We want to build a compact walk-behind glass crane: battery driven, gripping the pane by vacuum, run by one glazier and a helper. Our customers set curtain-wall units by hand or hire a crane that is far too big for the floor. The machine has to carry 317 kg close in and at least 160 kg at full reach, with the glass a metre ahead of the front wheels. It should get the middle of an upright pane up to 2.4 m. Panes run from 1.6 x 0.7 m to 3.5 x 1.4 m. They come leaning on a rack and must be stood upright, turned between portrait and landscape, and nudged 40 mm either way to meet the frame.

Empty, it must drive through a 914 mm door without anything being taken off, climb a 1:12 ramp and do 2.5 km/h. Keep it under 1,050 kg for site lifts. It runs on 24 V like the rest of our fleet and charges overnight from a wall socket. The glass must not drop if the power goes, someone hits the stop or one part of the vacuum leaks; sites will quote EN 13155. If the battery dies with a pane in the air, the crew must be able to bring it down.

We expect to sell about 40 a year, and I'd like parts and labour under €25,000 each. We have the usual equipment-builder's shop for machining, fabrication, painting and assembly. Regular suppliers cover castings, forgings, mouldings, extrusions, cut and formed sheet, hydraulics and electronics, so choose what suits.

## Design

**What 317 kg does to a machine that fits a door**

The door limits the width and the lift limits the mass, so tipping governs the layout. Outriggers would help, but they take up floor at the opening, exactly where the machine must stand close. I choose a counterbalanced three-wheeler: two plain wheels in front on a 672 mm track and one driven, steered wheel 1,012 mm behind.

With the boom drawn in and level, the glass is 0.63 m ahead of the front axle: 317 × 0.63 = 200 kg·m. Eight 25 mm steel plates, 284 kg in all, sit 0.64 m behind the axle and give back 183 kg·m. The rest of the chassis provides the margin.

At full reach the glass is 1.24 m ahead. Carrying 317 kg there means 393 kg·m, against 229 for 185 kg. The difference needs about 255 kg more ballast, which breaks the mass limit. So the load falls with reach, to 185 kg level and fully out, and a load limiter enforces it. A fixed boom of full length would have the low rating whenever it is level, so the boom telescopes by 610 mm.

**Lifting from a mast at the back**

The boom pivots 1,030 mm above the floor, almost over the drive wheel, and swings from −20° to +60°. That far back, most of the boom's length lies over the machine.

The lift cylinder has a 63 mm bore. At 150 bar it pushes 3,117 mm² × 15 N/mm² = 46.8 kN. Its shortest lever, at −20°, is 0.222 m, which gives 10.4 kN·m. The payload asks 4.8 kN·m there, and head, frame and booms bring that to about 6.8. A 50 mm bore would give 6.5, so it loses.

The mast is two 15 mm S355 cheeks, welded to a web and bored as one piece so the pivots line up. Main pins are 30 mm 42CrMo4.

**A telescope with a short grip**

The inner boom is a 100 × 80 × 6 tube inside a 130 × 110 × 6 one, running on greased nylon pads. Fully out, the two loaded pads are only 316 mm apart. With 185 kg, the moment at the front pad is about 3.9 kN·m, so the tail pad carries 12.3 kN. To gain that spacing, the top of the inner tube runs on over the cylinder's foot. Shims of 0.5 to 3.5 mm take up the tubes' tolerances, so tube to ordinary tolerances will do.

The 40 mm telescope cylinder pulls 11.5 kN on its rod side. Pad friction and slope ask about 5.

**Tilting, shifting and turning the pane**

The tilt cylinder lies above the nose and works the head through guide links and bowed links. Its rod side holds the load: 2,501 mm² × 15 = 37.5 kN, and 1.47 kN·m at the worst lever. The pane asks 317 × 9.81 × 0.371 = 1.15 kN·m; head and frame make it about 1.4. That leaves 5% on estimated masses, so it isn't shown to be enough: the moment has to be worked out at each angle from weighed parts and the pane's own centre of mass, and a larger bore chosen if it falls short.

Side shift is a 4 kN electric screw actuator on two 30 mm bars. Hydraulics would need two more hoses along the boom, while the screw needs one cable and holds by itself.

The pane turns by hand on a 50 mm spindle and locks every 15° with a 16 mm pin. A 500 N push at the end of a 3.5 m unit puts about 870 N·m on the hub, or 7.1 kN on the pin at 122 mm radius. A boss therefore carries the pin to within 3 mm of the plate it enters.

**Cups on two circuits**

Four 290 mm cups of 84 kg carry 336 kg. They are paired diagonally on two circuits, each with its own check valve and tank. If one leaks, the other is rated for only 168 kg and a heavier pane may fall. There must be eight cups, four to a circuit, or 336 kg on each. That doubles the cups, mounts and hoses, and door width, tilt force and tipping have to be worked out again.

The arms slide in splayed sockets. For small panes four cups move to ears on the sockets, and the pattern shrinks to 1,394 × 593 mm.

**Moving and steering**

Two driven front wheels would need two motors and gearboxes. One bought pallet-truck drive unit brings motor, gearbox and brake together, which serves the price. On a ramp its torque is held to 100 N·m with a load, which gives 870 N on a 230 mm wheel. Empty, a 1:12 ramp asks 907 × 9.81 × 0.083 = 739 N, which would leave 131 N for rolling drag. Polyurethane tyres drag about 2% of the weight, 178 N, so the empty machine gets 120 N·m, or 1,043 N against the 917 it needs, which asks more grip.

The tiller steers ±80° by hand. At full lock the machine turns about a point 178 mm off the middle of the front axle.

**Making forty a year**

Forty machines do not repay casting or moulding tools. The structure is laser-cut S355 plate and sawn tube, welded, with pivot bores finished after welding. The drive plate is 25 mm thick so that welding leaves the milled slewing-ring seat flat. Hood and skirt are thermoformed ASA with a 4 mm wall; the skirt's flanks taper 5° so that it leaves its tool. Pivot pins and their bosses are turned.

Cylinders, power pack, valves, drive unit, slewing ring, cups, batteries and sensors are bought.

**Power, hoses and the stop**

Two 12 V, 120 Ah batteries feed everything. The stop cuts drive, pump, valves and shift. The vacuum has its own fuse on the battery pole, so a stop leaves it running.

The tilt hoses and the head's cables leave through the tower's top, pass behind the boom pivot and follow the boom, with a loop for the telescope. No hydraulic hose bends tighter than 50 mm radius.

**Assembly and service**

The welded chassis gets its front wheels, then hydraulics and electrics, then slewing ring, tiller and drive unit. Ballast goes in once it stands on three wheels. Boom, head, linkage and vacuum frame follow, then batteries and deck covers. The hood comes off for the tower, and four screws free the boom's rear cap to reach the telescope valve.

**Check against the brief**

- 317 kg close in: missed until the cups are doubled, as the limiter is set to 168 kg; then to be load-tested. The lift cylinder has the force for it with four cups; the tilt cylinder's isn't shown, and has to be worked out with four and with eight.
- 160 kg at full reach: rated 185 kg with four cups; to be tested, because of the step in the inner boom's tail. Four more cups, 10 kg without their mounts, and the hub brake come off that load, so the rating has to be worked out again.
- Glass 1 m ahead of the wheels: met, 1.11 m.
- Pane centre at 2.4 m: met for panes that the limiter passes with the boom out, 2.72 m; missed at 317 kg, which reaches 2.19 m with the boom in. At 60° the limiter must pass it 0.3 m out, 2.19 + 0.3 × 0.87 = 2.45 m, once tipping there is worked out.
- Standing the pane upright: range met at every boom angle, tilt force at 317 kg not shown. It needs −60° to +20° between head and boom; the range is −90° to +45°.
- Pane sizes: small panes met as bare glass, missed in a 64 mm frame, which leaves 572 mm for 593 mm of cups; 3.5 × 1.4 m to be tested for handling. Small framed panes need 250 mm cups, 553 mm across, with their rating worked out. The arms must come out, and sockets and handle must also be changed to clear the frame, as the sockets alone are 597 mm across.
- Portrait to landscape: met, 90° each way. Welded stops at 92° rule out a full turn.
- Sideways 40 mm: met, 50 mm.
- 914 mm door: met with four cups, 874 mm over arms and handle; to be worked out again with eight.
- 1,050 kg: met at the specified 907 kg. The piece estimates add up to about 935, so the first machine gets weighed.
- 2.5 km/h: met, 2.8. 1:12 ramp: 120 N·m gives 1,043 N against 739 + 178 = 917 N; to be tested for grip, and again with eight cups, which take weight off the drive wheel, as travel is cut at 5° where 1:12 is 4.8°.
- 24 V: met. Overnight charge: met, 120 Ah / 20 A = 6 h plus the final stage.
- Glass held without power or after a stop: to be tested.
- EN 13155: missed at 317 kg. One circuit alone is rated 168 kg, and the limiter is set to that on every site until the cups are doubled.
- Lowering with a dead battery: hand pump and valve knobs; to be tested.
- €25,000: not costed; parts and labour must be priced before release. Cut plate, formed covers, the bought drive unit and hand steering serve it; eight cups add to it.

Weak spots:

- Only the drive wheel brakes, so loaded travel is cut at 2° of slope.
- Full load at full boom angle needs a floor within about 0.5° of level; the limiter reads the slope and stops the boom 4° short of tipping. The buyer must be asked whether his floors keep within both slopes; if not, the machine needs front brakes for travel, and outriggers for the full lift.
- The step in the inner boom's tail sees about 145 MPa nominal, more at its corner, and needs a strain test.
- The hub has no brake, and an off-centre pane binds the index pin until a helper eases it. Once free, the pane can swing into someone; the hub must get a brake, its torque to be worked out.

The eight cups, the hub brake, the clearance for small frames and the longer reach at 60° with 317 kg are not in the model that follows. All four hold up its release, as do the tilt cylinder's force and the price.

design.py (build123d, millimetres) builds the pieces and their assembly, and ends with product, the parts list, where each made piece names the folder of its shop programs. Its other words: bodies: what moves as one, the first standing still; joins: how the copies of a body hold; joints: a tree, each at 0 in the pose drawn; stops: copies that meet at the end of a range; loops: pins that close a linkage; rolls: how it runs on the floor; cables: drawn only; order: each copy with the way it comes from, and how far; show: about six seconds of the product at work; along: threaded on before the wire is fixed; carries: the load of its use; yearly: how many are made in a year; spec: the ratings, loads, sizes and flows of such a product; drives: what moves each axis; tools: tool points with their payload. Part 1 of 5:

FILE: design.py
"""Walk-behind glazing robot, 317 kg, 24 V. x forward, y left, z up; the origin lies on the floor under the front axle."""
import math
from contextlib import contextmanager
from functools import cache

from build123d import *


def sin(a): return math.sin(math.radians(a))
def cos(a): return math.cos(math.radians(a))
def tan(a): return math.tan(math.radians(a))
def polar(r, a, centre=(0, 0)): return (centre[0] + r * cos(a), centre[1] + r * sin(a))
def bearing(a, b): return math.degrees(math.atan2(b[1] - a[1], b[0] - a[0]))
def ring(r, count, start=0): return [polar(r, start + 360 * k / count) for k in range(count)]
def corners(x, y, centre=(0, 0)): return [(centre[0] + i * x, centre[1] + j * y) for i in (-1, 1) for j in (-1, 1)]


def swung(point, angle, centre=(0, 0)):
    return polar(math.dist(centre, point), bearing(centre, point) + angle, centre)


# ---------------------------------------------------------------- sizes

PITCH = {3: 0.5, 4: 0.7, 5: 0.8, 6: 1, 8: 1.25, 10: 1.5, 12: 1.75, 16: 2, 20: 2.5}
CLEAR = {3: 3.4, 4: 4.5, 5: 5.5, 6: 6.6, 8: 9, 10: 11, 12: 13.5, 16: 17.5, 20: 20.5}
EDGE_BREAK = 0.3  # on the cut edges that a hand meets
FINE = 1.5  # pitch of the switch, gland, gauge and filter threads
MAIN_PIN, HEAD_PIN, TILLER_PIN = 30, 25, 16
PIN_PLAY, END_PLAY, PIN_HEAD_T, PIN_COLLAR, PIN_RELIEF, CAP_T = 0.06, 0.6, 5, 12, 0.5, 5
PIN_FLAT, KEEPER, KEEPER_GAP = 1.5, (10, 30), 0.5  # a flat on each head lies at a welded keeper
BUSH_PRESS, DOWEL_PRESS, INSERT_PRESS = 0.05, 0.03, 0.08  # on the diameter
BUSH_CLOSE = 0.05  # a bush is bought with its bore so much over size (E6); pressed in, it closes to H8
PIN_THREAD = {MAIN_PIN: (10, 20), HEAD_PIN: (10, 20)}  # size, depth

# Chassis
HALF = 390
FLOOR_Z, FLOOR_T, FLOOR_REAR, FLOOR_HALF = 80, 10, -840, 376
FLOOR_JIG_HOLES = corners(255, 310, (-500, 0))  # they also drain the floor
DECK = FLOOR_Z + FLOOR_T
SILL_W, SILL_H, SILL_WALL, SILL_R, SILL_REAR = 50, 100, 4, 6, -848
SILL_TOP = DECK + SILL_H
BRACE_Y, BRACE_T, BRACE_TIP, BRACE_TOP = 373, 6, -340, 430  # a web behind each side panel leads the sill's moment into the tower
BULKHEAD_X, BULKHEAD_T, BULKHEAD_TOP, BULKHEAD_HALF = -160, 12, 389, 392
NOSE_X = BULKHEAD_X + BULKHEAD_T
TOWER_X, TOWER_TOP, SEAM_X, TOWER_R, SHELL_T, WALL_T = -772, 808, -968, 45, 6, 8
WALL_X = TOWER_X - WALL_T
INSIDE = HALF - SHELL_T
TIE_HOLE, TIE_D = (-910, 139), 24
HOSE_HOLE, HOSE_HOLE_D = (-917, 0), 64
BEACON_AT = (-940, -125)
MAST_Y, MAST_T, MAST_FRONT, MAST_REAR, MAST_BACK = 70, 15, -744, -838, -866
MAST_OUT = MAST_Y + MAST_T
PIVOT, LIFT_FOOT = (-986, 1030), (-815, 775)
MAST_OUTLINE = [(MAST_REAR, DECK), (MAST_FRONT, DECK), (MAST_FRONT, 570, 150), (-698, 690, 150), (-684, 822, 110), (*PIVOT, -46), (MAST_BACK, 866, 30), (MAST_BACK, 650, 30), (MAST_REAR, 610, 30)]
WEB_TOP, BACK_PLATE_Z, JIG_HOLES = 705, (700, 850), [(-810, 150), (-810, 400), (-810, 650)]
DRIVE_PLATE_Z, DRIVE_PLATE_T, DRIVE_PLATE_R, DRIVE_HOLE = 243, 25, 190, 244  # thick, so that its 5 mm fillet welds leave the ring's seat flat
SEAT_DEPTH, SEAT_PLAY, PLATE_JIG_HOLES = 3, 0.3, corners(45, 270, (-885, 0))  # the milled seat is also the ring's pilot
DRIVE_PLATE_TOP = DRIVE_PLATE_Z + DRIVE_PLATE_T
RING_Z = DRIVE_PLATE_TOP - SEAT_DEPTH
TOE_R, TOE_T, TOE_Z, TOE_ARC = 182, 3, 35, 100  # guard round the drive wheel, so far to each side of the tail

# Front wheels
WHEEL_D, TREAD_W, TREAD_T, SPOKES = 254, 76, 16, 6
AXLE = (0, WHEEL_D / 2)
GUSSET_Y, GUSSET_T, GUARD_Y, GUARD_T, GUARD_Z, GUARD_TIP = 278, 12, 380, 20, (52, 152), 32
AXLE_SHIM = 2  # chosen from 0.5 to 3.5 to fill the fork as welded
SLEEVE_L = GUARD_Y - GUSSET_Y - GUSSET_T - AXLE_SHIM
WHEEL_Y = GUARD_Y - SLEEVE_L / 2
AXLE_BOLT, BEARING_BORE, BEARING_D, BEARING_W, SPACER_D = 20, 30, 62, 16, 38  # 6206
SPACER_L, SLEEVE_D = (SLEEVE_L - TREAD_W) / 2 - 0.2, BEARING_BORE + 0.01

# Deck box
PANEL_T, LID_Z, LID_KNEE, LID_SLOPE, LID_LIP, LID_R = 3, 530, -408, 27, 46, 4
PANEL_REAR = TOWER_X + 2
LID_FRONT = (NOSE_X + PANEL_T, LID_Z - (NOSE_X + PANEL_T - LID_KNEE) * tan(LID_SLOPE))
LID_PROFILE = [(PANEL_REAR, LID_Z), (LID_KNEE, LID_Z), LID_FRONT, (LID_FRONT[0], LID_FRONT[1] - LID_LIP)]
LUG_L, LUG_W, LUG_T, LUG_HOLE = 40, 30, 6, 25
PANEL_SCREWS = [(TOWER_X + LUG_HOLE, 235), (TOWER_X + LUG_HOLE, 480), (BULKHEAD_X - LUG_HOLE, 235), (BULKHEAD_X - LUG_HOLE, 355)]
LID_SCREW_Y, LIP_SCREW_Z = 340, 368
CRADLE_AT, CRADLE_L, CRADLE_W, CRADLE_H, CRADLE_T, CRADLE_SCREW = (-579, -250), 316, 60, 52, 2, 141
CRADLE_PROFILE = [(-CRADLE_L / 2, CRADLE_H), (-CRADLE_L / 2, 0), (CRADLE_L / 2, 0), (CRADLE_L / 2, CRADLE_H)]
TAB_X, TAB_W, TAB_HALF, TAB_H = 55, 70, 51, 30  # the cradle's side tabs
BUFFER_BACK, BUFFER_Y, BUFFER_HOLE = 36, 55, 10  # up the lid's slope from its front edge
PENDANT = (256, 90, 62)

# Under the deck
BALLAST_T, BALLAST_COUNT, BALLAST_HALF, BALLAST_H, BALLAST_RODS, BALLAST_ROD_L = 25, 8, 334, 280, (150, 300), 290
BALLAST_FRONT = MAST_FRONT + BALLAST_COUNT * BALLAST_T
BATTERY, BATTERY_X = (181, 329, 265), -410
POLE, POLE_H = (55, 120), 18
RAIL_LEG, RAIL_WALL, RAIL_L = 30, 3, 600
CLAMP, CLAMP_T, POSTS, POST_D, POST_THREAD = (140, 64), 6, (-45, 45), 14, (8, 18)
STRIP, STRIP_GAP = (20, 6), 4  # sponge strips, squeezed by a third, press each battery to floor, posts and rear rail
BATTERY_Y, POST_L = (BATTERY[1] + POST_D) / 2, BATTERY[2] + STRIP_GAP
VENTS, VENT = [(-280, y) for y in (-275, -225, -175, 175, 225, 275)], (70, 10)
CHARGER, CHARGER_Z, CHARGER_SCREW, INLET_D = (240, 150, 85), 220, 90, 44

# In the tower, as (y, z) on its front wall
CONTROLLER_AT, CONTROLLER_SCREWS = (-205, 375), corners(65, 78)
PUMP_RELAY, MAIN_RELAY, CONTACTOR_SCREWS = (-160, 515), (-250, 515), [(-34, 0), (34, 0)]
PUMP_RELAY_SIZE, MAIN_RELAY_SIZE = (48, 72, 66), (54, 76, 86)
FUSE_AT, FUSE_SCREWS = (-340, 540), [(0, -52), (0, 52)]
BOARD_AT, BOARD, BOARD_T, BOARD_HOLES, STANDOFF_H = (-203, 670), (190, 130), 1.6, [*corners(90, 60), (0, -60), (0, 60)], 10  # the lift cylinder's foot pin is drawn out over the box
BOX, BOX_WALL, BOX_SCREWS, ENTRY_OFF, STANDOFF_STUD = (220, 156, 56), 3, corners(104, 72), 45, 8
PLUG_PITCH, PLUG_ROWS = 10.8, (-32, -46)
LEADS = {"level": 5, "bore": 5, "annulus": 5, "reel": 5, "angle": 5, "tilt": 5, "pump": 5, "valves": 7, "traction": 6,  # a keyed plug for each cable, and that cable's diameter
         "key": 5, "shift": 7, "display": 5, "main": 5, "stop": 5, "pendant": 7, "vacuum": 4, "supply": 7}
BOARD_PLUGS = {name: ((k - (len(LEADS) - 1) / 2) * PLUG_PITCH, PLUG_ROWS[k % 2]) for k, name in enumerate(LEADS)}
LEVEL_AT = (-25, 550)  # the chassis' inclinometer, on the mast's web
GROMMET_AT, GROMMET_HOLE, GLAND_AT = (-335, 425), 40, (-335, 730)
PACK_AT, PACK_SCREWS, PACK_OFF = (232, 590), [(-41, 0), (41, 0)], 86
BANK_AT, BANK_SCREWS, BANK_ROWS = (130, 675), [(0, -55), (0, 55)], (-52, 0, 52)
SOLENOID_Y, KNOB_D = 20, 14  # each valve's hand knob stands out of the wall's front
HAND_PUMP_AT, HAND_PUMP_SCREWS, HAND_PUMP_PORTS, HAND_PUMP_PORT_D = (300, 762), [(-58, -18), (58, 18)], [(-25, 0), (25, 0)], 18  # outside, on the wall's front
STOP_BUTTON_AT, KEY_AT, DISPLAY_AT, SWITCH_D = (-915, -290), (-870, -130), (-900, -205), 22  # on the tower's top
STOP_BODY, STOP_SCREWS = (44, 56), [(-32, 0), (32, 0)]

# Hood and skirt
BACK_X, COVER_T, DOME_X, BAND_Z, NOTCH_HALF, COVER_GAP, SEAM_GAP = -1010, 4, -988, (420, 590), 208, 2, 1
HOOD_DOME = dict(r=202, z=500, flank=430, sweep=38, crown=95, draft=4)
SKIRT_DOME = dict(r=246, z=250, flank=400, sweep=31.5)
SKIRT_ROWS = [(50, -1190, 1.3), (120, -1232, 1.08), (200, -1248, 1), (320, -1250, 1), (460, -1250, 1)]  # z, tail, wall along x
SKIRT_CORNER, SKIRT_DRAFT, LEDGE_Z, LEDGE_R, LEDGE_EDGE = 215, 5, 425, 212, 18
HOOD_SCREW_Y, HOOD_SCREW_Z, SKIRT_SCREW_X, SKIRT_SCREW_Z, COVER_LUG_T = 326, (470, 690), -990, (150, 310), 12
COVER_HOLE, SLEEVE_FLANGE = 10.5, (18, 1)  # the plastic may grow and shrink round its sleeves
SERVICE_AT, SERVICE_D = (368, 13.5), 16  # plugged holes in the lower dome: height, and angle from the tail

# Steered drive, about the steering axis but for shroud and fork
STEER_X, STEER = -1012, 80
DRIVE_D, DRIVE_W, WHEEL_BOLTS = 230, 75, ring(38, 5, 90)
RING_D, RING_MID, RING_BORE, RING_H, RING_STEP = 320, 252, 170, 35, 2
OUTER_BOLTS, INNER_BOLTS = ring(144, 8, 22.5), ring(103, 6, 30)
YOKE_Z, YOKE_T, YOKE_R, YOKE_BORE, YOKE_TAIL, YOKE_HALF = RING_Z + RING_STEP + RING_H, 15, 125, 156, 190, 42
MOTOR_D, MOTOR_TOP = 150, 520
STOP_SIDE, STOP_R = 25, 177
ARM_Y, ARM_T, SHOULDER_Z = 27, 8, 560
SHROUD_R, SHROUD_T, SHROUD_Z, WINDOW_TOP = 180, 2, (424, 586), 530
SHROUD_ARC = (0.2, 170)  # each half, from the tail round: the hood's opening stays shut at full lock
RIB_IN, RIB_T, RIB_ARC, RIB_SCREW, STAY_AT = 159, 4, (4, 165), -166, 120

# Tiller, about its pivot, z along the lower leg
TILLER_AT, TILLER_LEAN, FOLD = (-224, 465), 4.5, 60
TILLER_SIDE, TILLER_WALL, TILLER_R, TILLER_FOOT, TILLER_LOW, TILLER_BEND, TILLER_BEND_R, TILLER_UP = 40, 2.5, 4, -24, 215, 5.5, 400, 292
TILLER_SCREWS, TILLER_BUSH_D, TILLER_CABLE = (15, 38), 18, (24, 12)
LEVER_T, LEVER_HALF, LEVER_L, STOP_PIN, DOWEL = 5, 18, 60, 16, 8
LEVER_TIP = polar(LEVER_L, -FOLD / 2)
STOP_OFF = (TILLER_SIDE + STOP_PIN) / 2
STOP_AT = (STOP_OFF, (LEVER_HALF + STOP_PIN / 2 + STOP_OFF * sin(FOLD / 2)) / cos(FOLD / 2))
SPRING_TOP, EYE_SPACER = (-114, 632), 14.5
SENSOR_AT, SENSOR_D, SENSOR_FINE = polar(LEVER_L, TILLER_LEAN, TILLER_AT), 12, 1  # the left lever covers it from 13 to 47 degrees of fold
GRIP_LEAN = 21

# Outer boom, about its pivot: u along it, w above it
BOOM_ANGLE, LIFT = 9.5, (-20, 60)
BOOM_U, BOOM_W, BOOM_H, BOOM_B, BOOM_WALL, BOOM_R = (-100, 895), 130, 130, 110, 6, 12
BOOM_TOP, BOOM_LOW = BOOM_W + BOOM_H / 2, BOOM_W - BOOM_H / 2
CHEEK_T, STRAP_T, COLLAR_U, END_CAP_T = 10, 4, 750, 4
BOOM_OUT = BOOM_B / 2 + CHEEK_T
LIFT_EYE, RAM_FOOT, RAM_EYE = (862, -72), (-55, BOOM_W), (945, BOOM_W)
PIVOT_LUG = [(BOOM_U[0], 180, 8), (BOOM_U[0], 72, 20), (0, 0, -62), (110, -22, 60), (235, 68, 10), (235, 100, 10), (60, 180, 40)]
LIFT_LUG = [(COLLAR_U, BOOM_TOP + STRAP_T, 5), (COLLAR_U, 92, 10), (600, 92, 8), (600, 64, 8), (806, 12, 60), (*LIFT_EYE, -42), (BOOM_U[1], 40, 60), (BOOM_U[1], BOOM_TOP + STRAP_T, 5)]
BOSS_D, BOSS_BORE = 56, 36
BOOM_PORT, BOOM_PORT_D, PORT_HALF, PORT_W, PORT_THREAD = -66, 50, 14, 73, (14, 1.5)  # the telescope's two ports look down through the boom's floor
CAP_RIM, CAP_SCREW_W, CAP_THREAD = 3, (100, 160), 10  # the cap comes off to reach the telescope's valve and the upper tail pad
PAD, PAD_U, PAD_T, PAD_SCREW, PUCK_D, SPIGOT = (60, 76), 863, 6.8, 18, 40, (20, 8)
PAD_GROOVE = (16, 2)  # along the running face: it carries the grease, and clears the outer tube's weld seam
TOP_PAD_U, TAIL_PAD_U = -63, 4  # fully out, the two pads that carry the load are 316 apart
SHIM_T = 2  # chosen from 0.5 to 3.5, over the tubes' limits, to set 0.2 of play at each pad
PLUG_CAP, PLUG_SCREW, INSERT_D, INSERT_L = (56, 88), 33, 8, 5
REEL_U, REEL_SCREW, LEVEL_U, LEVEL_SCREW = 350, 32, 400, 30
LEVEL_FEET = [(-LEVEL_SCREW, 0), (LEVEL_SCREW, 0)]
BOOM_CLAMP, COLLAR_CLAMP, NOSE_CLAMP, CLAMP_SCREW = (130, 0), (845, 50), (918, 190), 36
CLAMP_WAYS, CLAMP_LINES = (-21, -7, 5, 14, 22), (12, 12, 7, 7, 5)  # two tilt hoses, side shift, vacuum feed, tilt sensor
NOSE_CLIP, HEAD_CLIP, CARRIAGE_CLIP, CLIP_WAYS = (1150, 30), (-108, -40), (-80, 48), (14, 23, 31)

# Inner boom and nose
TELESCOPE = 610
INNER_U, INNER_H, INNER_B, INNER_WALL, INNER_R = (-94, 1022), 100, 80, 6, 10
TAIL_STEP, TAIL_STEP_R, RAM_COLLAR = (-28, 148), 16, 32  # only the top of the tube runs on over the telescope's foot, and carries the tail pad
NOSE_T, NOSE_BOSS_D, NOSE_BOSS_BORE = 10, 45, 31
NOSE_OUT = INNER_B / 2 + NOSE_T
HEAD_PIVOT, GUIDE_PIVOT, KNUCKLE, TILT_FOOT, HOOK_HOLE = (1250, 31), (1040, 45), (1061, 250), (645, 306), (1103, 21)
NOSE_OUTLINE = [(904, 209, 18), (904, 55, 20), (945, -8, 20), (*HEAD_PIVOT, -44), (1188, 72, 40), (1155, 105, 60), (1030, 198, 60), (790, 336, 120), (617, 339, 12), (607, 281, 12)]
LINK_T, LINK_R, LINK_Y, BOW, BOWED_R, LINK_BORE = 12, 25, 53, 26, 28, 28
LINK_OUT = LINK_Y + LINK_T
TIE_D_BAR = 20

# Head, about its pivot: a toward the glass, t up the pane
PANE_ANGLE, TILT = 44.5, (-125, 10)
CRANK = (26, 93)
HEAD_A, HEAD_T, HEAD_SPAN = 60, 15, (-60, 85)
TILT_SENSOR_AT = (-112, 50)  # (y, t) on the head plate's back
HUB_T, BAR_A, BAR_D, BAR_OFF, SHIFT = 60, 109, 30, 70, 50
CARRIAGE_HALF, SLIDER_T, END_T = 95, 20, 15
END_Y = CARRIAGE_HALF + SHIFT + 3  # the actuator's limit switches end the stroke first
END_OUT = END_Y + END_T
BARS = [(BAR_A, HUB_T - BAR_OFF), (BAR_A, HUB_T + BAR_OFF)]
SHIFT_TUBE, SHIFT_SCREWS = 44, [(BAR_A + 21, HUB_T - 35), (BAR_A - 21, HUB_T + 35)]
CARRIAGE_A, CARRIAGE_T, CARRIAGE_SPAN, BAR_BUSH_D = 142, 12, 100, 36
HUB_A, HUB_L, HUB_D, HUB_BORE, HUB_FLANGE = CARRIAGE_A + CARRIAGE_T, 72, 84, 58, (68, 4)
SPINDLE_D, FLANGE_D, FLANGE_T, THRUST_T = 50, 125, 14, 8
FLANGE_BOLTS, THRUST_SCREWS = ring(47.5, 6), ring(14, 3)
PILOT_D, PILOT_H, PILOT_PLAY, FLANGE_DOWEL, DOWEL_PLAY = 25, 7, 0.04, polar(47.5, 30), 0.1  # they centre and clock the frame
INDEX_ARM_A, INDEX_ARM_T, INDEX_R, INDEX_STEP, INDEX_PIN, INDEX_LIFT, TURN = 212, 12, 122, 15, 16, 12, 90
INDEX_HOLE, INDEX_ROOT, INDEX_TIP, TURN_STOP, TURN_STOP_AT = 16.5, 58, 28, TURN + 2, 85
INDEX_BOSS_D, INDEX_GAP, PLUNGER_THREAD = 40, 3, (24, 2)  # the boss carries the plunger up to this gap from the centre plate: 870 N m bend the pin with 125 MPa

# Vacuum frame, about the hub: x up the pane, y across it, z toward the glass
FRAME_A, CENTRE_T = HUB_A + HUB_L + HUB_FLANGE[1] + FLANGE_T, 8
TUBE, TUBE_WALL, TUBE_R, ARM, ARM_WALL = 57, 3, 6, 50, 3
SOCKET_WALL = 2.7  # sockets and cup sleeves are 12 gauge telescoping tube, sized to 0.25 and with its inside seam taken out: 1.6 of play on an arm
INDEX_BOSS_L = FRAME_A - INDEX_GAP - INDEX_ARM_A - INDEX_ARM_T
TUBE_Z = CENTRE_T + TUBE / 2
RAIL_Y, CROSS_X, SPLAY, SPLAY_X = 250, 260, 30, 166
RAIL_X = SPLAY_X + RAIL_Y / tan(SPLAY) - TUBE / 2 / sin(SPLAY)
SOCKET_S = ((CROSS_X + TUBE / 2 - SPLAY_X) / cos(SPLAY), 548)
ARM_S, LOCK_S, ARM_PITCH, MOUNT_L = (390, 830), 515, 75, 80  # 873 over the arms' tips, to pass a 914 door
ARM_HOLES = [LOCK_S + k * ARM_PITCH for k in range(4)]  # arm and cup sleeve can each be pinned further in
MOUNT_S, INNER_EAR_S = ARM_HOLES[2], 410  # for small panes the cups move to ears on the sockets, 1394 x 593 overall
LOCK_PIN, LOCK_PIN_L, CLIP_WIRE = 10, 65, 2.5
CLIP_AT = TUBE + END_PLAY + CLIP_WIRE / 2
EAR_T, EAR_OFF, CUP_D, GLASS_Z, CUP_BOSS, STEM = 8, 62, 290, 122, 44, 16
CUP_SPRING = dict(wire=3, outer=27, active_coils=4, free_length=41, fitted_length=GLASS_Z - CUP_BOSS - TUBE_Z - EAR_T / 2)  # 14.5 N/mm, 51 N as fitted, 16 of travel
HANDLE_D, HANDLE_WALL, HANDLE_R, HANDLE_X, HANDLE_Y, HANDLE_SPLAY = 25, 2, 60, 430, (120, 235, 425), 35
TANK_X, TANK_SCREW, PUMP_AT, PUMP_SCREW, ALARM_AT, ALARM_SCREW = 186, 85, (-90, -178), 50, (100, -178), 30
VACUUM_VALVE_AT, VACUUM_VALVE_SCREW, GAUGE_X, FEED_HOLE = (75, 180), 95, (40, 112), (20, -190)
VALVE_BLOCK, FILTER, FILTER_Z = (216, 48, 36), (32, 60), 18

# The window unit that it carries
WINDOW, WINDOW_Z, JAMB, GLASS_T = (3476, 1372), (-14, 142), 64, 25

# ---------------------------------------------------------------- worked out from the sizes

X, Y, Z = Vector(1, 0, 0), Vector(0, 1, 0), Vector(0, 0, 1)


def frame(point, angle=0):
    """A frame in the side view: at (x, z), its x raised by angle."""
    return Pos(point[0], 0, point[1]) * Rot(0, -angle, 0)


def spot(place, x=0, y=0, z=0): return (place * Pos(x, y, z)).position
def heading(place, x=0, y=0, z=0): return spot(place, x, y, z) - place.position
def moved(point, angle, origin): return tuple(a + b for a, b in zip(origin, swung(point, angle)))


STEERING = Pos(STEER_X, 0, 0)
TILLER = STEERING * frame(TILLER_AT, TILLER_LEAN)
TILLER_END = moved((0, TILLER_UP), -TILLER_BEND, (TILLER_BEND_R * (1 - cos(TILLER_BEND)), TILLER_LOW + TILLER_BEND_R * sin(TILLER_BEND)))
TILLER_TOP = frame(TILLER_END, -TILLER_BEND)
SPRING_FOOT = moved(LEVER_TIP, TILLER_LEAN, TILLER_AT)
SPRING_L = math.dist(SPRING_TOP, SPRING_FOOT)
SPRING_STROKE = SPRING_L - math.dist(SPRING_TOP, swung(SPRING_FOOT, FOLD, TILLER_AT))
GAS_SPRING = STEERING * frame(SPRING_TOP, bearing(SPRING_TOP, SPRING_FOOT))

BOOM = frame(PIVOT, BOOM_ANGLE)
LIFT_LENGTHS = [math.dist(LIFT_FOOT, moved(LIFT_EYE, a, PIVOT)) for a in (LIFT[0], BOOM_ANGLE, LIFT[1])]
LIFT_RAM = frame(LIFT_FOOT, bearing(LIFT_FOOT, moved(LIFT_EYE, BOOM_ANGLE, PIVOT)))
RAM_L = RAM_EYE[0] - RAM_FOOT[0]
RAM_LENGTHS = [RAM_L, RAM_L, RAM_L + TELESCOPE]

HEAD = BOOM * frame(HEAD_PIVOT, PANE_ANGLE - BOOM_ANGLE)
CRANK_PIN = moved(CRANK, PANE_ANGLE - BOOM_ANGLE, HEAD_PIVOT)
GUIDE_L, BOWED_L = math.dist(GUIDE_PIVOT, KNUCKLE), math.dist(KNUCKLE, CRANK_PIN)


def knuckle(tilt):
    """Where the guide links and the bowed links meet when the head is tilted by so much."""
    pin = swung(CRANK_PIN, tilt, HEAD_PIVOT)
    d = math.dist(GUIDE_PIVOT, pin)
    return polar(GUIDE_L, bearing(GUIDE_PIVOT, pin) + math.degrees(math.acos((GUIDE_L**2 + d**2 - BOWED_L**2) / (2 * GUIDE_L * d))), GUIDE_PIVOT)


TILT_LENGTHS = [math.dist(TILT_FOOT, knuckle(a)) for a in (TILT[1], 0, TILT[0])]
TILT_RAM = BOOM * frame(TILT_FOOT, bearing(TILT_FOOT, KNUCKLE))
HUB = HEAD * Location(Plane((0, 0, HUB_T), x_dir=Z, z_dir=X))  # its y points to the right
FRAME = HUB * Pos(0, 0, FRAME_A) * Rot(0, 0, 180)  # x down the pane, y to the left
SPLAYS = [FRAME * Pos(i * SPLAY_X, 0, TUBE_Z) * Rot(0, 0, 90 - i * (90 - SPLAY) if j > 0 else -90 + i * (90 - SPLAY)) for i, j in ((1, 1), (-1, 1), (-1, -1), (1, -1))]
INWARD = (-1, 1, -1, 1)  # the side of each arm on which its cup sits

# ---------------------------------------------------------------- sketch and feature helpers


def outline(*nodes):
    """A face, anticlockwise. (x, y) is a corner, (x, y, r) a rounded corner, (x, y, -r) an arc of radius r about that point."""
    at = [Vector(n[0], n[1]) for n in nodes]
    r = [n[2] if len(n) > 2 else 0 for n in nodes]
    runs = []
    for i in range(len(at)):
        j = (i + 1) % len(at)
        ri, rj, span = max(-r[i], 0), max(-r[j], 0), at[j] - at[i]
        out = span.normalized().rotate(Axis.Z, -90 - math.degrees(math.asin((rj - ri) / span.length)))
        runs.append([at[i] + out * ri, at[j] + out * rj])
    ways, edges = [(b - a).normalized() for a, b in runs], []
    for i in range(len(at)):
        if r[i] > 0:
            back = r[i] * tan(ways[i - 1].get_angle(ways[i]) / 2)
            runs[i - 1][1], runs[i][0] = at[i] - ways[i - 1] * back, at[i] + ways[i] * back
    for i in range(len(at)):
        if r[i]:
            edges.append(Edge.make_tangent_arc(runs[i - 1][1], ways[i - 1], runs[i][0]))
        edges.append(Edge.make_line(*runs[i]))
    return Face(Wire(edges))


def oblong(x0, y0, x1, y1, r=0):
    return outline((x0, y0, r), (x1, y0, r), (x1, y1, r), (x0, y1, r))


def half_section(*points):
    """The half section of a turned piece, as (radius, z)."""
    return Face(Wire.make_polygon([(r, 0, z) for r, z in points]))


def folded(profile, t, r, side):
    """The section of a bent sheet in XZ. The profile is its outside, with sharp corners; the sheet lies to the left (1) or right (-1) of it."""
    at = [Vector(*p) for p in profile]
    normals = [(b - a).normalized().rotate(Axis.Z, 90 * side) for a, b in zip(at, at[1:])]
    shifts = [normals[0], *((m + n) / (1 + m.dot(n)) for m, n in zip(normals, normals[1:])), normals[-1]]
    bent = [0 < k < len(at) - 1 for k in range(len(at))]
    outer = [(p.X, p.Y, (r + t) * b) for p, b in zip(at, bent)]
    inner = [((p + s * t).X, (p + s * t).Y, r * b) for p, s, b in zip(at, shifts, bent)]
    return Plane.XZ * outline(*(outer + inner[::-1])[::side])


def box_section(w, h, wall, r):
    return oblong(-w / 2, -h / 2, w / 2, h / 2, r) - oblong(wall - w / 2, wall - h / 2, w / 2 - wall, h / 2 - wall, max(r - wall, 0))


def aim(point, way, across=None):
    """A place whose z points along way."""
    return Location(Plane(Vector(point), x_dir=across, z_dir=Vector(way)))


def holes(d, *points):
    """Through holes along z."""
    with Locations(*points):
        Hole(d / 2)


def pierce(d, depth, *places):
    """Holes of that depth, from each place against its z."""
    with Locations(*places):
        Cylinder(d / 2, depth, align=(Align.CENTER, Align.CENTER, Align.MAX), mode=Mode.SUBTRACT)


def tap_drill(d, depth):
    """Size and full depth of the drill under a blind thread."""
    return round(d - PITCH[d] + 0.01, 1), depth + 3 * PITCH[d]


def blind_threads(d, depth, *places):
    core, deep = tap_drill(d, depth)
    with Locations(*places):
        add(Solid.revolve(half_section((0, 0), (d / 2, 0), (d / 2, -depth), (core / 2, -depth), (core / 2, -deep), (0, -deep - core / 2 / tan(59))), 360, Axis.Z), mode=Mode.SUBTRACT)


def rod(d, start, end, mode=Mode.ADD):
    """A cylinder from one point to another."""
    span = Vector(end) - Vector(start)
    add(Solid.make_cylinder(d / 2, span.length, Plane(start, z_dir=span)), mode=mode)


def block(x0, x1, y0, y1, z0, z1, r=0, mode=Mode.ADD):
    """A block with its upright edges rounded."""
    extrude(Pos(0, 0, z0) * oblong(x0, y0, x1, y1, r), z1 - z0, Z, mode=mode)


def sleeve(outer, bore, length, c=0.5):
    """Half section of a ring with chamfered ends."""
    a, b = bore / 2, outer / 2
    return half_section((a + c, 0), (b - c, 0), (b, c), (b, length - c), (b - c, length), (a + c, length), (a, length - c), (a, c))


def dress(p, t):
    """Breaks the cut edges of a sheet of thickness t. It is done by hand, where neither tumbler nor vise takes the piece"""
    def crosses(e): return math.isclose(e.length, t)
    cut = p.faces().filter_by(lambda f: any(map(crosses, f.edges())))
    chamfer([e for e in cut.edges() if not crosses(e)], EDGE_BREAK)


def on_wall(pattern, at):
    return [(at[0] + y, at[1] + z) for y, z in pattern]


def mirrored(points):
    """A half outline with y >= 0, and its mirror image after it."""
    return [*points, *((p[0], -p[1], *p[2:]) for p in points[::-1] if p[1])]


# ---------------------------------------------------------------- chassis


@cache
def make_floor_plate():
    with BuildPart() as p:
        extrude(oblong(FLOOR_REAR, -FLOOR_HALF, BULKHEAD_X, FLOOR_HALF, 3), FLOOR_T, Z)
        with BuildSketch():  # air for batteries and charger; it leaves between the mast's cheeks
            with Locations(*VENTS):
                SlotOverall(*VENT)
        extrude(amount=FLOOR_T, mode=Mode.SUBTRACT)
        holes(CLEAR[6], *FLOOR_JIG_HOLES)
    return p.part


@cache
def make_sill():
    with BuildPart() as p:
        extrude(Plane.YZ * box_section(SILL_W, SILL_H, SILL_WALL, SILL_R), BULKHEAD_X - SILL_REAR, X)
    return p.part


@cache
def make_sill_brace():
    with BuildPart() as p:
        extrude(outline((TOWER_X, SILL_TOP), (BRACE_TIP, SILL_TOP), (BRACE_TIP, SILL_TOP + 12), (TOWER_X + 20, BRACE_TOP), (TOWER_X, BRACE_TOP)), BRACE_T, Z)
    return p.part


@cache
def make_bulkhead():
    with BuildPart() as p:
        extrude(oblong(-BULKHEAD_HALF, FLOOR_Z, BULKHEAD_HALF, BULKHEAD_TOP, 3), BULKHEAD_T, Z)
        holes(INLET_D + 2, (0, CHARGER_Z))
        holes(CLEAR[8], (-CHARGER_SCREW, CHARGER_Z), (CHARGER_SCREW, CHARGER_Z))
        holes(6, (-LID_SCREW_Y, LIP_SCREW_Z), (LID_SCREW_Y, LIP_SCREW_Z))
    return p.part


@cache
def make_mast_cheek():
    with BuildPart() as p:
        extrude(outline(*MAST_OUTLINE), MAST_T, Z)
        holes(MAIN_PIN, PIVOT, LIFT_FOOT)
        holes(CLEAR[6], *JIG_HOLES)
    return p.part


@cache
def make_mast_web():
    with BuildPart() as p:
        extrude(oblong(-MAST_Y, DECK, MAST_Y, WEB_TOP), WALL_T, Z)
        holes(CLEAR[16], *((0, z) for z in BALLAST_RODS))
        holes(5, *on_wall(LEVEL_FEET, LEVEL_AT))
    return p.part


@cache
def make_mast_back():
    with BuildPart() as p:
        extrude(oblong(-MAST_Y, BACK_PLATE_Z[0], MAST_Y, BACK_PLATE_Z[1]), WALL_T, Z)
    return p.part


def tower_wall(side):
    top = TOWER_TOP - SHELL_T
    points = [(MAST_OUT, DECK), (HALF - SILL_W, DECK), (HALF - SILL_W, SILL_TOP), (INSIDE, SILL_TOP), (INSIDE, top, TOWER_R - SHELL_T), (MAST_OUT, top)]
    return outline(*[(side * y, *rest) for y, *rest in points][::side])


@cache
def make_electrics_wall():
    with BuildPart() as p:
        extrude(tower_wall(-1), WALL_T, Z)
        holes(6, *on_wall(CONTROLLER_SCREWS, CONTROLLER_AT))
        holes(5, *on_wall(FUSE_SCREWS, FUSE_AT), *(q for at in (PUMP_RELAY, MAIN_RELAY) for q in on_wall(CONTACTOR_SCREWS, at)))
        holes(3, *on_wall(BOARD_HOLES, BOARD_AT))
        holes(GROMMET_HOLE, GROMMET_AT)
        holes(12, GLAND_AT)
    return p.part


@cache
def make_hydraulics_wall():
    with BuildPart() as p:
        extrude(tower_wall(1), WALL_T, Z)
        holes(CLEAR[10], *on_wall(PACK_SCREWS, PACK_AT))
        holes(CLEAR[8], *on_wall(BANK_SCREWS, BANK_AT))
        holes(KNOB_D + 2, *on_wall([(SOLENOID_Y, z) for z in BANK_ROWS], BANK_AT))
        holes(HAND_PUMP_PORT_D + 2, *on_wall(HAND_PUMP_PORTS, HAND_PUMP_AT))
        holes(8, *on_wall(HAND_PUMP_SCREWS, HAND_PUMP_AT))
    return p.part


@cache
def make_drive_plate():
    with BuildPart() as p:
        shoulder = [(MAST_REAR, MAST_OUT), (WALL_X, MAST_OUT), (WALL_X, INSIDE), (SEAM_X + 12, INSIDE), (STEER_X - 50, 215, 60)]
        extrude(outline(*((x, -y, *r) for x, y, *r in shoulder[::-1]), *shoulder, (STEER_X, 0, -DRIVE_PLATE_R)), DRIVE_PLATE_T, Z)
        holes(DRIVE_HOLE, (STEER_X, 0))
        pierce(RING_D + SEAT_PLAY, SEAT_DEPTH, Pos(STEER_X, 0, DRIVE_PLATE_T))
        holes(10, *((STEER_X + x, y) for x, y in OUTER_BOLTS))
        holes(CLEAR[6], *PLATE_JIG_HOLES)
    return p.part


@cache
def make_toe_guard():
    with BuildPart() as p:
        band(TOE_R - TOE_T, TOE_R, TOE_Z, DRIVE_PLATE_Z, (-TOE_ARC, TOE_ARC))
    return p.part


TOWER_PROFILE = [(-HALF, FLOOR_Z), (-HALF, TOWER_TOP), (HALF, TOWER_TOP), (HALF, FLOOR_Z)]


@cache
def make_tower_shell(dressed=True):
    """Sides and top in one bent plate. It lies with x across the machine and y toward the tail."""
    with BuildPart() as p:
        extrude(Pos(0, -TOWER_X, 0) * folded(TOWER_PROFILE, SHELL_T, TOWER_R - SHELL_T, -1), TOWER_X - SEAM_X, Y)
        block(-HALF, HALF, -TOWER_X, -SILL_REAR, FLOOR_Z, SILL_TOP, mode=Mode.SUBTRACT)
        block(-MAST_OUT - 0.1, MAST_OUT + 0.1, -TOWER_X, -MAST_BACK + 0.1, WEB_TOP, TOWER_TOP, mode=Mode.SUBTRACT)
        pierce(TIE_D, 2 * HALF, aim((HALF, -TIE_HOLE[0], TIE_HOLE[1]), X))
        if dressed:
            dress(p, SHELL_T)
        holes(HOSE_HOLE_D, (HOSE_HOLE[1], -HOSE_HOLE[0]))
        holes(SWITCH_D + 0.4, *((y, -x) for x, y in (KEY_AT, DISPLAY_AT, BEACON_AT)))
        holes(STOP_BODY[0] + 1, (STOP_BUTTON_AT[1], -STOP_BUTTON_AT[0]))
        holes(5, *((y, -x) for x, y in on_wall(STOP_SCREWS, STOP_BUTTON_AT)))
    return p.part


@cache
def make_wheel_gusset():
    with BuildPart() as p:
        extrude(outline((NOSE_X, FLOOR_Z), (*AXLE, -46), (-70, 268, 80), (NOSE_X, 300)), GUSSET_T, Z)
        holes(CLEAR[AXLE_BOLT], AXLE)
    return p.part


@cache
def make_wheel_guard():
    with BuildPart() as p:
        extrude(outline((NOSE_X, GUARD_Z[0], 4), (GUARD_TIP, GUARD_Z[0], 8), (GUARD_TIP, GUARD_Z[1], 8), (NOSE_X, GUARD_Z[1])), GUARD_T, Z)
        holes(AXLE_BOLT, AXLE)
    return p.part


@cache
def make_steering_stop():
    with BuildPart() as p:
        Box(STOP_SIDE, STOP_SIDE, YOKE_Z + YOKE_T - DRIVE_PLATE_TOP, align=(Align.CENTER, Align.CENTER, Align.MIN))
    return p.part


@cache
def make_battery_rail():
    with BuildPart() as p:
        extrude(outline((0, 0), (RAIL_LEG, 0), (RAIL_LEG, RAIL_WALL), (RAIL_WALL, RAIL_WALL), (RAIL_WALL, RAIL_LEG), (0, RAIL_LEG)), RAIL_L, Z)
    return p.part


@cache
def make_panel_lug():
    with BuildPart() as p:
        extrude(outline((0, -LUG_W / 2), (LUG_L, -LUG_W / 2, 8), (LUG_L, LUG_W / 2, 8), (0, LUG_W / 2)), LUG_T, Z)
        holes(6, (LUG_HOLE, 0))
    return p.part


HOOD_SEAT = aim((BACK_X + COVER_T, HOOD_SCREW_Y, COVER_LUG_T / 2), -X)
COVER_THREAD = 14


@cache
def make_hood_lug():
    with BuildPart() as p:
        seat = BACK_X + COVER_T
        extrude(outline((seat, HOOD_SCREW_Y - 12, 2), (seat + 34, HOOD_SCREW_Y - 12, 10), (SEAM_X + 48, INSIDE), (SEAM_X + 6, INSIDE), (seat, HOOD_SCREW_Y + 12, 2)), COVER_LUG_T, Z)
        blind_threads(6, COVER_THREAD, HOOD_SEAT)
    return p.part


def skirt_y(x, inside=0):
    return HALF - inside - (SEAM_X - x) * tan(SKIRT_DRAFT)


SKIRT_NORMAL = Vector(-sin(SKIRT_DRAFT), cos(SKIRT_DRAFT), 0)
SKIRT_SEAT = aim((SKIRT_SCREW_X, skirt_y(SKIRT_SCREW_X, COVER_T), COVER_LUG_T / 2), SKIRT_NORMAL)


@cache
def make_skirt_lug():
    with BuildPart() as p:
        tail, knee = SKIRT_SCREW_X - 12, SKIRT_SCREW_X + 12
        extrude(outline((tail, 354, 4), (SEAM_X + 20, 354, 10), (SEAM_X + 48, INSIDE), (SEAM_X - 3, INSIDE), (knee, skirt_y(knee, COVER_T)), (tail, skirt_y(tail, COVER_T), 2)), COVER_LUG_T, Z)
        blind_threads(6, COVER_THREAD, SKIRT_SEAT)
    return p.part


@cache
def make_axle_sleeve():
    with BuildPart() as p:
        revolve(sleeve(SLEEVE_D, CLEAR[AXLE_BOLT], SLEEVE_L), Axis.Z)
    return p.part


@cache
def make_axle_spacer():
    with BuildPart() as p:
        revolve(sleeve(SPACER_D, BEARING_BORE + 0.5, SPACER_L), Axis.Z)
    return p.part


@cache
def make_axle_shim():
    with BuildPart() as p:
        Cylinder(SPACER_D / 2, AXLE_SHIM, align=(Align.CENTER, Align.CENTER, Align.MIN))
        holes(CLEAR[AXLE_BOLT], (0, 0))
    return p.part


@cache
def make_ballast_plate():
    with BuildPart() as p:
        extrude(oblong(-BALLAST_HALF, DECK, BALLAST_HALF, DECK + BALLAST_H, 12), BALLAST_T, Z)
        with BuildSketch():  # it drops over the rods
            SlotCenterPoint((0, DECK), (0, BALLAST_RODS[1]), CLEAR[16])
        extrude(amount=BALLAST_T, mode=Mode.SUBTRACT)
        holes(36, (-220, DECK + BALLAST_H - 50), (220, DECK + BALLAST_H - 50))  # for the crane's hooks
    return p.part


@cache
def make_battery_clamp():
    with BuildPart() as p:
        extrude(oblong(-CLAMP[0] / 2, -CLAMP[1] / 2, CLAMP[0] / 2, CLAMP[1] / 2, 8), CLAMP_T, Z)
        holes(CLEAR[8], *((x, 0) for x in POSTS))
    return p.part


@cache
def make_battery_post():
    with BuildPart() as p:
        Cylinder(POST_D / 2, POST_L, align=(Align.CENTER, Align.CENTER, Align.MIN))
        blind_threads(*POST_THREAD, Pos(0, 0, POST_L))
    return p.part


# ---------------------------------------------------------------- covers


@cache
def make_side_panel():
    with BuildPart() as p:
        top, front = LID_Z - PANEL_T, BULKHEAD_X - 1
        knee = LID_KNEE - PANEL_T * tan(LID_SLOPE / 2)
        extrude(outline((PANEL_REAR, SILL_TOP + 1, 2), (front, SILL_TOP + 1, 2), (front, top - (front - knee) * tan(LID_SLOPE), 2), (knee, top, 8), (PANEL_REAR, top, 2)), PANEL_T, Z)
        holes(CLEAR[6] + 1, *PANEL_SCREWS)
    return p.part


BUFFER_SEATS = [frame(LID_FRONT, -LID_SLOPE) * Pos(-BUFFER_BACK, s * BUFFER_Y, 0) for s in (-1, 1)]


@cache
def make_deck_lid(dressed=True):
    with BuildPart() as p:
        extrude(folded(LID_PROFILE, PANEL_T, LID_R, -1), HALF, Y, both=True)
        block(TOWER_X - 20, MAST_FRONT + 2, -MAST_OUT - 2, MAST_OUT + 2, LID_Z - PANEL_T, LID_Z, 3, Mode.SUBTRACT)
        holes(CLEAR[6] + 1, *((TOWER_X + LUG_HOLE, s * LID_SCREW_Y) for s in (-1, 1)))
        holes(CLEAR[5], *((CRADLE_AT[0] + s * CRADLE_SCREW, CRADLE_AT[1]) for s in (-1, 1)))
        pierce(CLEAR[6] + 1, PANEL_T, *(aim((LID_FRONT[0], s * LID_SCREW_Y, LIP_SCREW_Z), X) for s in (-1, 1)))
        pierce(BUFFER_HOLE, 2 * PANEL_T, *(at * Pos(0, 0, 1) for at in BUFFER_SEATS))
        if dressed:
            dress(p, PANEL_T)
    return p.part


@cache
def make_pendant_cradle():
    with BuildPart() as p:
        extrude(folded(CRADLE_PROFILE, CRADLE_T, LID_R, 1), CRADLE_W / 2, Y, both=True)
        tabs = folded([(-TAB_HALF, TAB_H), (-TAB_HALF, 0), (TAB_HALF, 0), (TAB_HALF, TAB_H)], CRADLE_T, LID_R, 1)
        extrude(Pos(TAB_X, 0, 0) * Rot(0, 0, 90) * tabs, TAB_W / 2, X, both=True)
        dress(p, CRADLE_T)
        holes(CLEAR[5], (-CRADLE_SCREW, 0), (CRADLE_SCREW, 0))
    return p.part


DOME_PLANE, DOME_AXIS = Plane.XZ.shift_origin((DOME_X, 0, 0)), Axis((DOME_X, 0, 0), Z)
RUN_OFF = 36  # how far the forming tools run on past the trimmed edges


@cache
def hood_body(wall):
    """The hood as a solid, smaller all round by wall."""
    d, low = HOOD_DOME, BAND_Z[0] - RUN_OFF
    with BuildPart() as p:
        with Locations((BACK_X + wall, 0, low)):
            Box(120, 2 * (HALF - wall), TOWER_TOP - wall - low, align=(Align.MIN, Align.CENTER, Align.MIN))
        fillet(p.edges() - p.edges().group_by(Axis.Z)[0] - p.edges().group_by(Axis.X)[-1], TOWER_R - wall)
        with BuildSketch(DOME_PLANE):
            with BuildLine():
                flank = JernArc((d["r"] - wall, d["z"]), (0, 1), d["flank"] - wall, d["sweep"])
                crown = JernArc(flank @ 1, flank % 1, d["crown"] - wall, 90 - d["draft"] - d["sweep"])
                Polyline(crown @ 1, (0, (crown @ 1).Y + (crown @ 1).X * tan(d["draft"])), (0, low), (d["r"] - wall, low), flank @ 0)
            make_face()
        revolve(axis=DOME_AXIS)
        split(bisect_by=Plane.YZ.offset(SEAM_X + RUN_OFF), keep=Keep.BOTTOM)
    return p.part


HOOD_SCREWS = [aim((BACK_X, s * HOOD_SCREW_Y, z), -X) for s in (-1, 1) for z in HOOD_SCREW_Z]
SKIRT_SCREWS = [flip * SKIRT_SEAT * Pos(0, 0, COVER_T * cos(SKIRT_DRAFT)) for z in SKIRT_SCREW_Z for flip in (Pos(0, 0, z - COVER_LUG_T / 2), Pos(0, 0, z + COVER_LUG_T / 2) * Rot(180, 0, 0))]

@cache
def make_hood():
    with BuildPart() as p:
        add(hood_body(0))
        add(hood_body(COVER_T), mode=Mode.SUBTRACT)
        block(2 * SEAM_X, SEAM_X - SEAM_GAP, -2 * HALF, 2 * HALF, BAND_Z[0] + COVER_GAP, 2 * TOWER_TOP, mode=Mode.INTERSECT)
        extrude(Plane.YZ.offset(SEAM_X) * oblong(-NOTCH_HALF, 0, NOTCH_HALF, BAND_Z[1], 10), HALF, -X, mode=Mode.SUBTRACT)
        pierce(COVER_HOLE, COVER_T, *HOOD_SCREWS)
    return p.part


@cache
def skirt_body(wall):
    """The skirt as a solid, smaller all round by wall: a bumper, a ledge that sweeps down to the tail, and the lower dome."""
    d, front = SKIRT_DOME, SEAM_X + RUN_OFF + 5
    with BuildPart() as p:
        for z, tail, along in SKIRT_ROWS:
            x = tail + wall * along
            with BuildSketch(Plane.XY.offset(z)):
                add(outline(*mirrored([(front, skirt_y(front, wall)), (x, skirt_y(x, wall), SKIRT_CORNER - wall)])))
        loft()
        top = SKIRT_ROWS[-1][0]
        with BuildSketch(Plane.XZ):
            with BuildLine():
                back = Line((BACK_X + wall, top + 20), (BACK_X + wall, LEDGE_Z))
                ledge = JernArc(back @ 1, (0, -1), LEDGE_R + wall, -84)
                tail = PolarLine(ledge @ 1, 120, direction=ledge % 1)
                Polyline(tail @ 1, ((tail @ 1).X, top + 20), back @ 0)
            make_face()
        extrude(amount=2 * HALF, both=True, mode=Mode.SUBTRACT)
        cut = [f for f in p.faces() if f.geom_type != GeomType.BSPLINE and f.center().X < SEAM_X and SKIRT_ROWS[1][0] < f.center().Z < top - 1]
        fillet([e for f in cut for e in f.edges().filter_by(GeomType.BSPLINE)], LEDGE_EDGE - wall)
        with BuildSketch(DOME_PLANE):
            with BuildLine():
                flank = JernArc((d["r"] - wall, d["z"]), (0, 1), d["flank"] - wall, d["sweep"])
                Polyline(flank @ 1, (0, (flank @ 1).Y), (0, SILL_TOP), (d["r"] - wall, SILL_TOP), flank @ 0)
            make_face()
        revolve(axis=DOME_AXIS)
        split(bisect_by=Plane.YZ.offset(SEAM_X + RUN_OFF), keep=Keep.BOTTOM)
    return p.part


def on_lower_dome(z, angle):
    d = SKIRT_DOME
    lean = math.degrees(math.asin((z - d["z"]) / d["flank"]))
    return aim((*polar(d["r"] - d["flank"] * (1 - cos(lean)), 180 + angle, (DOME_X, 0)), z), (*polar(cos(lean), 180 + angle), sin(lean)))


SERVICE_SEATS = [on_lower_dome(SERVICE_AT[0], s * SERVICE_AT[1]) for s in (-1, 1)]


@cache
def make_skirt():
    with BuildPart() as p:
        add(skirt_body(0))
        add(skirt_body(COVER_T), mode=Mode.SUBTRACT)
        block(2 * SEAM_X, SEAM_X - SEAM_GAP, -2 * HALF, 2 * HALF, FLOOR_Z, BAND_Z[0], mode=Mode.INTERSECT)
        pierce(COVER_HOLE, 2 * COVER_T, *(at * Pos(0, 0, COVER_T / 2) for at in SKIRT_SCREWS))
        pierce(SERVICE_D, 2 * COVER_T, *(at * Pos(0, 0, COVER_T / 2) for at in SERVICE_SEATS))
    return p.part


# ---------------------------------------------------------------- steering and tiller


@cache
def make_yoke_plate():
    with BuildPart() as p:
        Cylinder(YOKE_R, YOKE_T, align=(Align.CENTER, Align.CENTER, Align.MIN))
        block(-YOKE_TAIL, 0, -YOKE_HALF, YOKE_HALF, 0, YOKE_T, 4)
        holes(YOKE_BORE, (0, 0))
        holes(CLEAR[10], *INNER_BOLTS)
    return p.part


RIB_SEAT, RIB_THREAD = aim((RIB_SCREW, SHOULDER_Z, ARM_T / 2), Y), 10


@cache
def make_yoke_arm():
    with BuildPart() as p:
        foot, lip, crest = YOKE_Z + YOKE_T, SHROUD_Z[0] + 3, WINDOW_TOP - 6
        extrude(outline((-182, foot), (-122, foot), (-90, 400, 60), (*SPRING_TOP, -16), (-148, SHOULDER_Z, 3), (-173, SHOULDER_Z), (-173, crest, 3), (-254, crest, 6), (-242, lip, 16), (-170, lip, 6)), ARM_T, Z)
        holes(TILLER_PIN - DOWEL_PRESS, TILLER_AT)
        holes(DOWEL - DOWEL_PRESS, SPRING_TOP)
        holes(DOWEL + 2, SPRING_FOOT)  # the lever's dowel is driven in through it
        holes(SENSOR_D, SENSOR_AT)
        blind_threads(4, RIB_THREAD, RIB_SEAT)
    return p.part


@cache
def make_tiller_stop():
    with BuildPart() as p:
        Cylinder(STOP_PIN / 2, 2 * ARM_Y)
    return p.part


SHROUD_WINDOW = math.degrees(math.asin((ARM_Y + ARM_T + 2) / (SHROUD_R - SHROUD_T)))


def band(inner, outer, low, high, arc, mode=Mode.ADD):
    """Part of a ring about the steering axis, from the tail round by the right."""
    revolve(Rot(0, 0, 180 + arc[0]) * half_section((inner, low), (outer, low), (outer, high), (inner, high)), Axis.Z, arc[1] - arc[0], mode=mode)


@cache
def make_right_shroud():
    with BuildPart() as p:
        band(SHROUD_R - SHROUD_T, SHROUD_R, *SHROUD_Z, SHROUD_ARC)
        band(RIB_IN, SHROUD_R + 1, 0, WINDOW_TOP, (0, SHROUD_WINDOW), Mode.SUBTRACT)
    return p.part


@cache
def make_left_shroud():
    with BuildPart() as p:
        add(make_right_shroud())
        mirror(about=Plane.XZ, mode=Mode.REPLACE)
    return p.part


RIB_SCREWS = [(RIB_SCREW, -ARM_Y - ARM_T / 2), polar(RIB_SCREW, STAY_AT)]


@cache
def make_shroud_rib():
    with BuildPart() as p:
        band(RIB_IN, SHROUD_R - SHROUD_T, 0, RIB_T, RIB_ARC)
        holes(CLEAR[4], *RIB_SCREWS)
    return p.part


@cache
def make_shroud_stay():
    with BuildPart() as p:
        foot = YOKE_Z + YOKE_T
        extrude(outline((-120, foot), (-88, foot), (-155, SHOULDER_Z), (-173, SHOULDER_Z), (-173, SHOULDER_Z - 30, 20)), ARM_T, Z)
        blind_threads(4, RIB_THREAD, RIB_SEAT)
    return p.part


TILLER_HOLES = [TILLER_TOP * aim((-TILLER_SIDE / 2, 0, -z), -X) for z in TILLER_SCREWS]


@cache
def make_tiller_tube():
    with BuildPart() as p:
        with BuildLine(Plane.XZ):
            low = Line((0, TILLER_FOOT), (0, TILLER_LOW))
            bend = JernArc(low @ 1, (0, 1), TILLER_BEND_R, -TILLER_BEND)
            Line(bend @ 1, TILLER_END)
        sweep(Pos(0, 0, TILLER_FOOT) * box_section(TILLER_SIDE, TILLER_SIDE, TILLER_WALL, TILLER_R))
        pierce(TILLER_BUSH_D, TILLER_SIDE, aim((0, TILLER_SIDE / 2, 0), Y))
        pierce(TILLER_CABLE[1], 2 * TILLER_WALL, aim((TILLER_SIDE / 2, 0, TILLER_CABLE[0]), X))
        pierce(CLEAR[6], 2 * TILLER_WALL, *(at * Pos(0, 0, 1) for at in TILLER_HOLES))
    return p.part


@cache
def make_tiller_lever():
    with BuildPart() as p:
        extrude(outline((0, 0, -LEVER_HALF), (*LEVER_TIP, -LEVER_HALF)), LEVER_T, Z)
        block(-14, 14, 0, 70, 0, LEVER_T, 5)
        holes(TILLER_BUSH_D, (0, 0))
        holes(DOWEL - DOWEL_PRESS, LEVER_TIP)
    return p.part


# ---------------------------------------------------------------- pins


def pin_profile(d, grip):
    r, head, end = (d - PIN_PLAY) / 2, (d + PIN_COLLAR) / 2, -grip - END_PLAY
    return [(0, PIN_HEAD_T), (head - 1, PIN_HEAD_T), (head, PIN_HEAD_T - 1), (head, 0), (r, 0), (r, end + 1), (r - 1, end), (0, end)]


def headed_pin(d, grip):
    with BuildPart() as p:
        revolve(half_section(*pin_profile(d, grip)), Axis.Z)
        with BuildSketch(Plane.XZ):
            with Locations(((d - PIN_PLAY) / 2 + PIN_RELIEF, -PIN_RELIEF)):
                SlotOverall(4 * PIN_RELIEF, 2 * PIN_RELIEF)
        revolve(axis=Axis.Z, mode=Mode.SUBTRACT)
        block(d / 2 + PIN_FLAT, d, -d, d, 0, PIN_HEAD_T, mode=Mode.SUBTRACT)
        blind_threads(*PIN_THREAD[d], aim((0, 0, -grip - END_PLAY), -Z))
    return p.part


PINS = {"Mast pin": (MAIN_PIN, 2 * MAST_OUT), "Lift pin": (MAIN_PIN, 2 * BOOM_OUT), "Link pin": (HEAD_PIN, 2 * LINK_OUT), "Nose pin": (HEAD_PIN, 2 * NOSE_OUT)}


@cache
def make_mast_pin(): return headed_pin(*PINS["Mast pin"])


@cache
def make_lift_pin(): return headed_pin(*PINS["Lift pin"])


@cache
def make_link_pin(): return headed_pin(*PINS["Link pin"])


@cache
def make_nose_pin(): return headed_pin(*PINS["Nose pin"])


@cache
def make_pin_keeper():
    with BuildPart() as p:
        Box(*KEEPER, PIN_HEAD_T, align=(Align.MIN, Align.CENTER, Align.MIN))
    return p.part


@cache
def make_pin_cap():
    with BuildPart() as p:
        Cylinder((MAIN_PIN + PIN_COLLAR) / 2, CAP_T, align=(Align.CENTER, Align.CENTER, Align.MIN))
        holes(CLEAR[10], (0, 0))
    return p.part


# ---------------------------------------------------------------- boom

PAD_SCREWS = [(PAD_U, s * PAD_SCREW) for s in (-1, 1)]
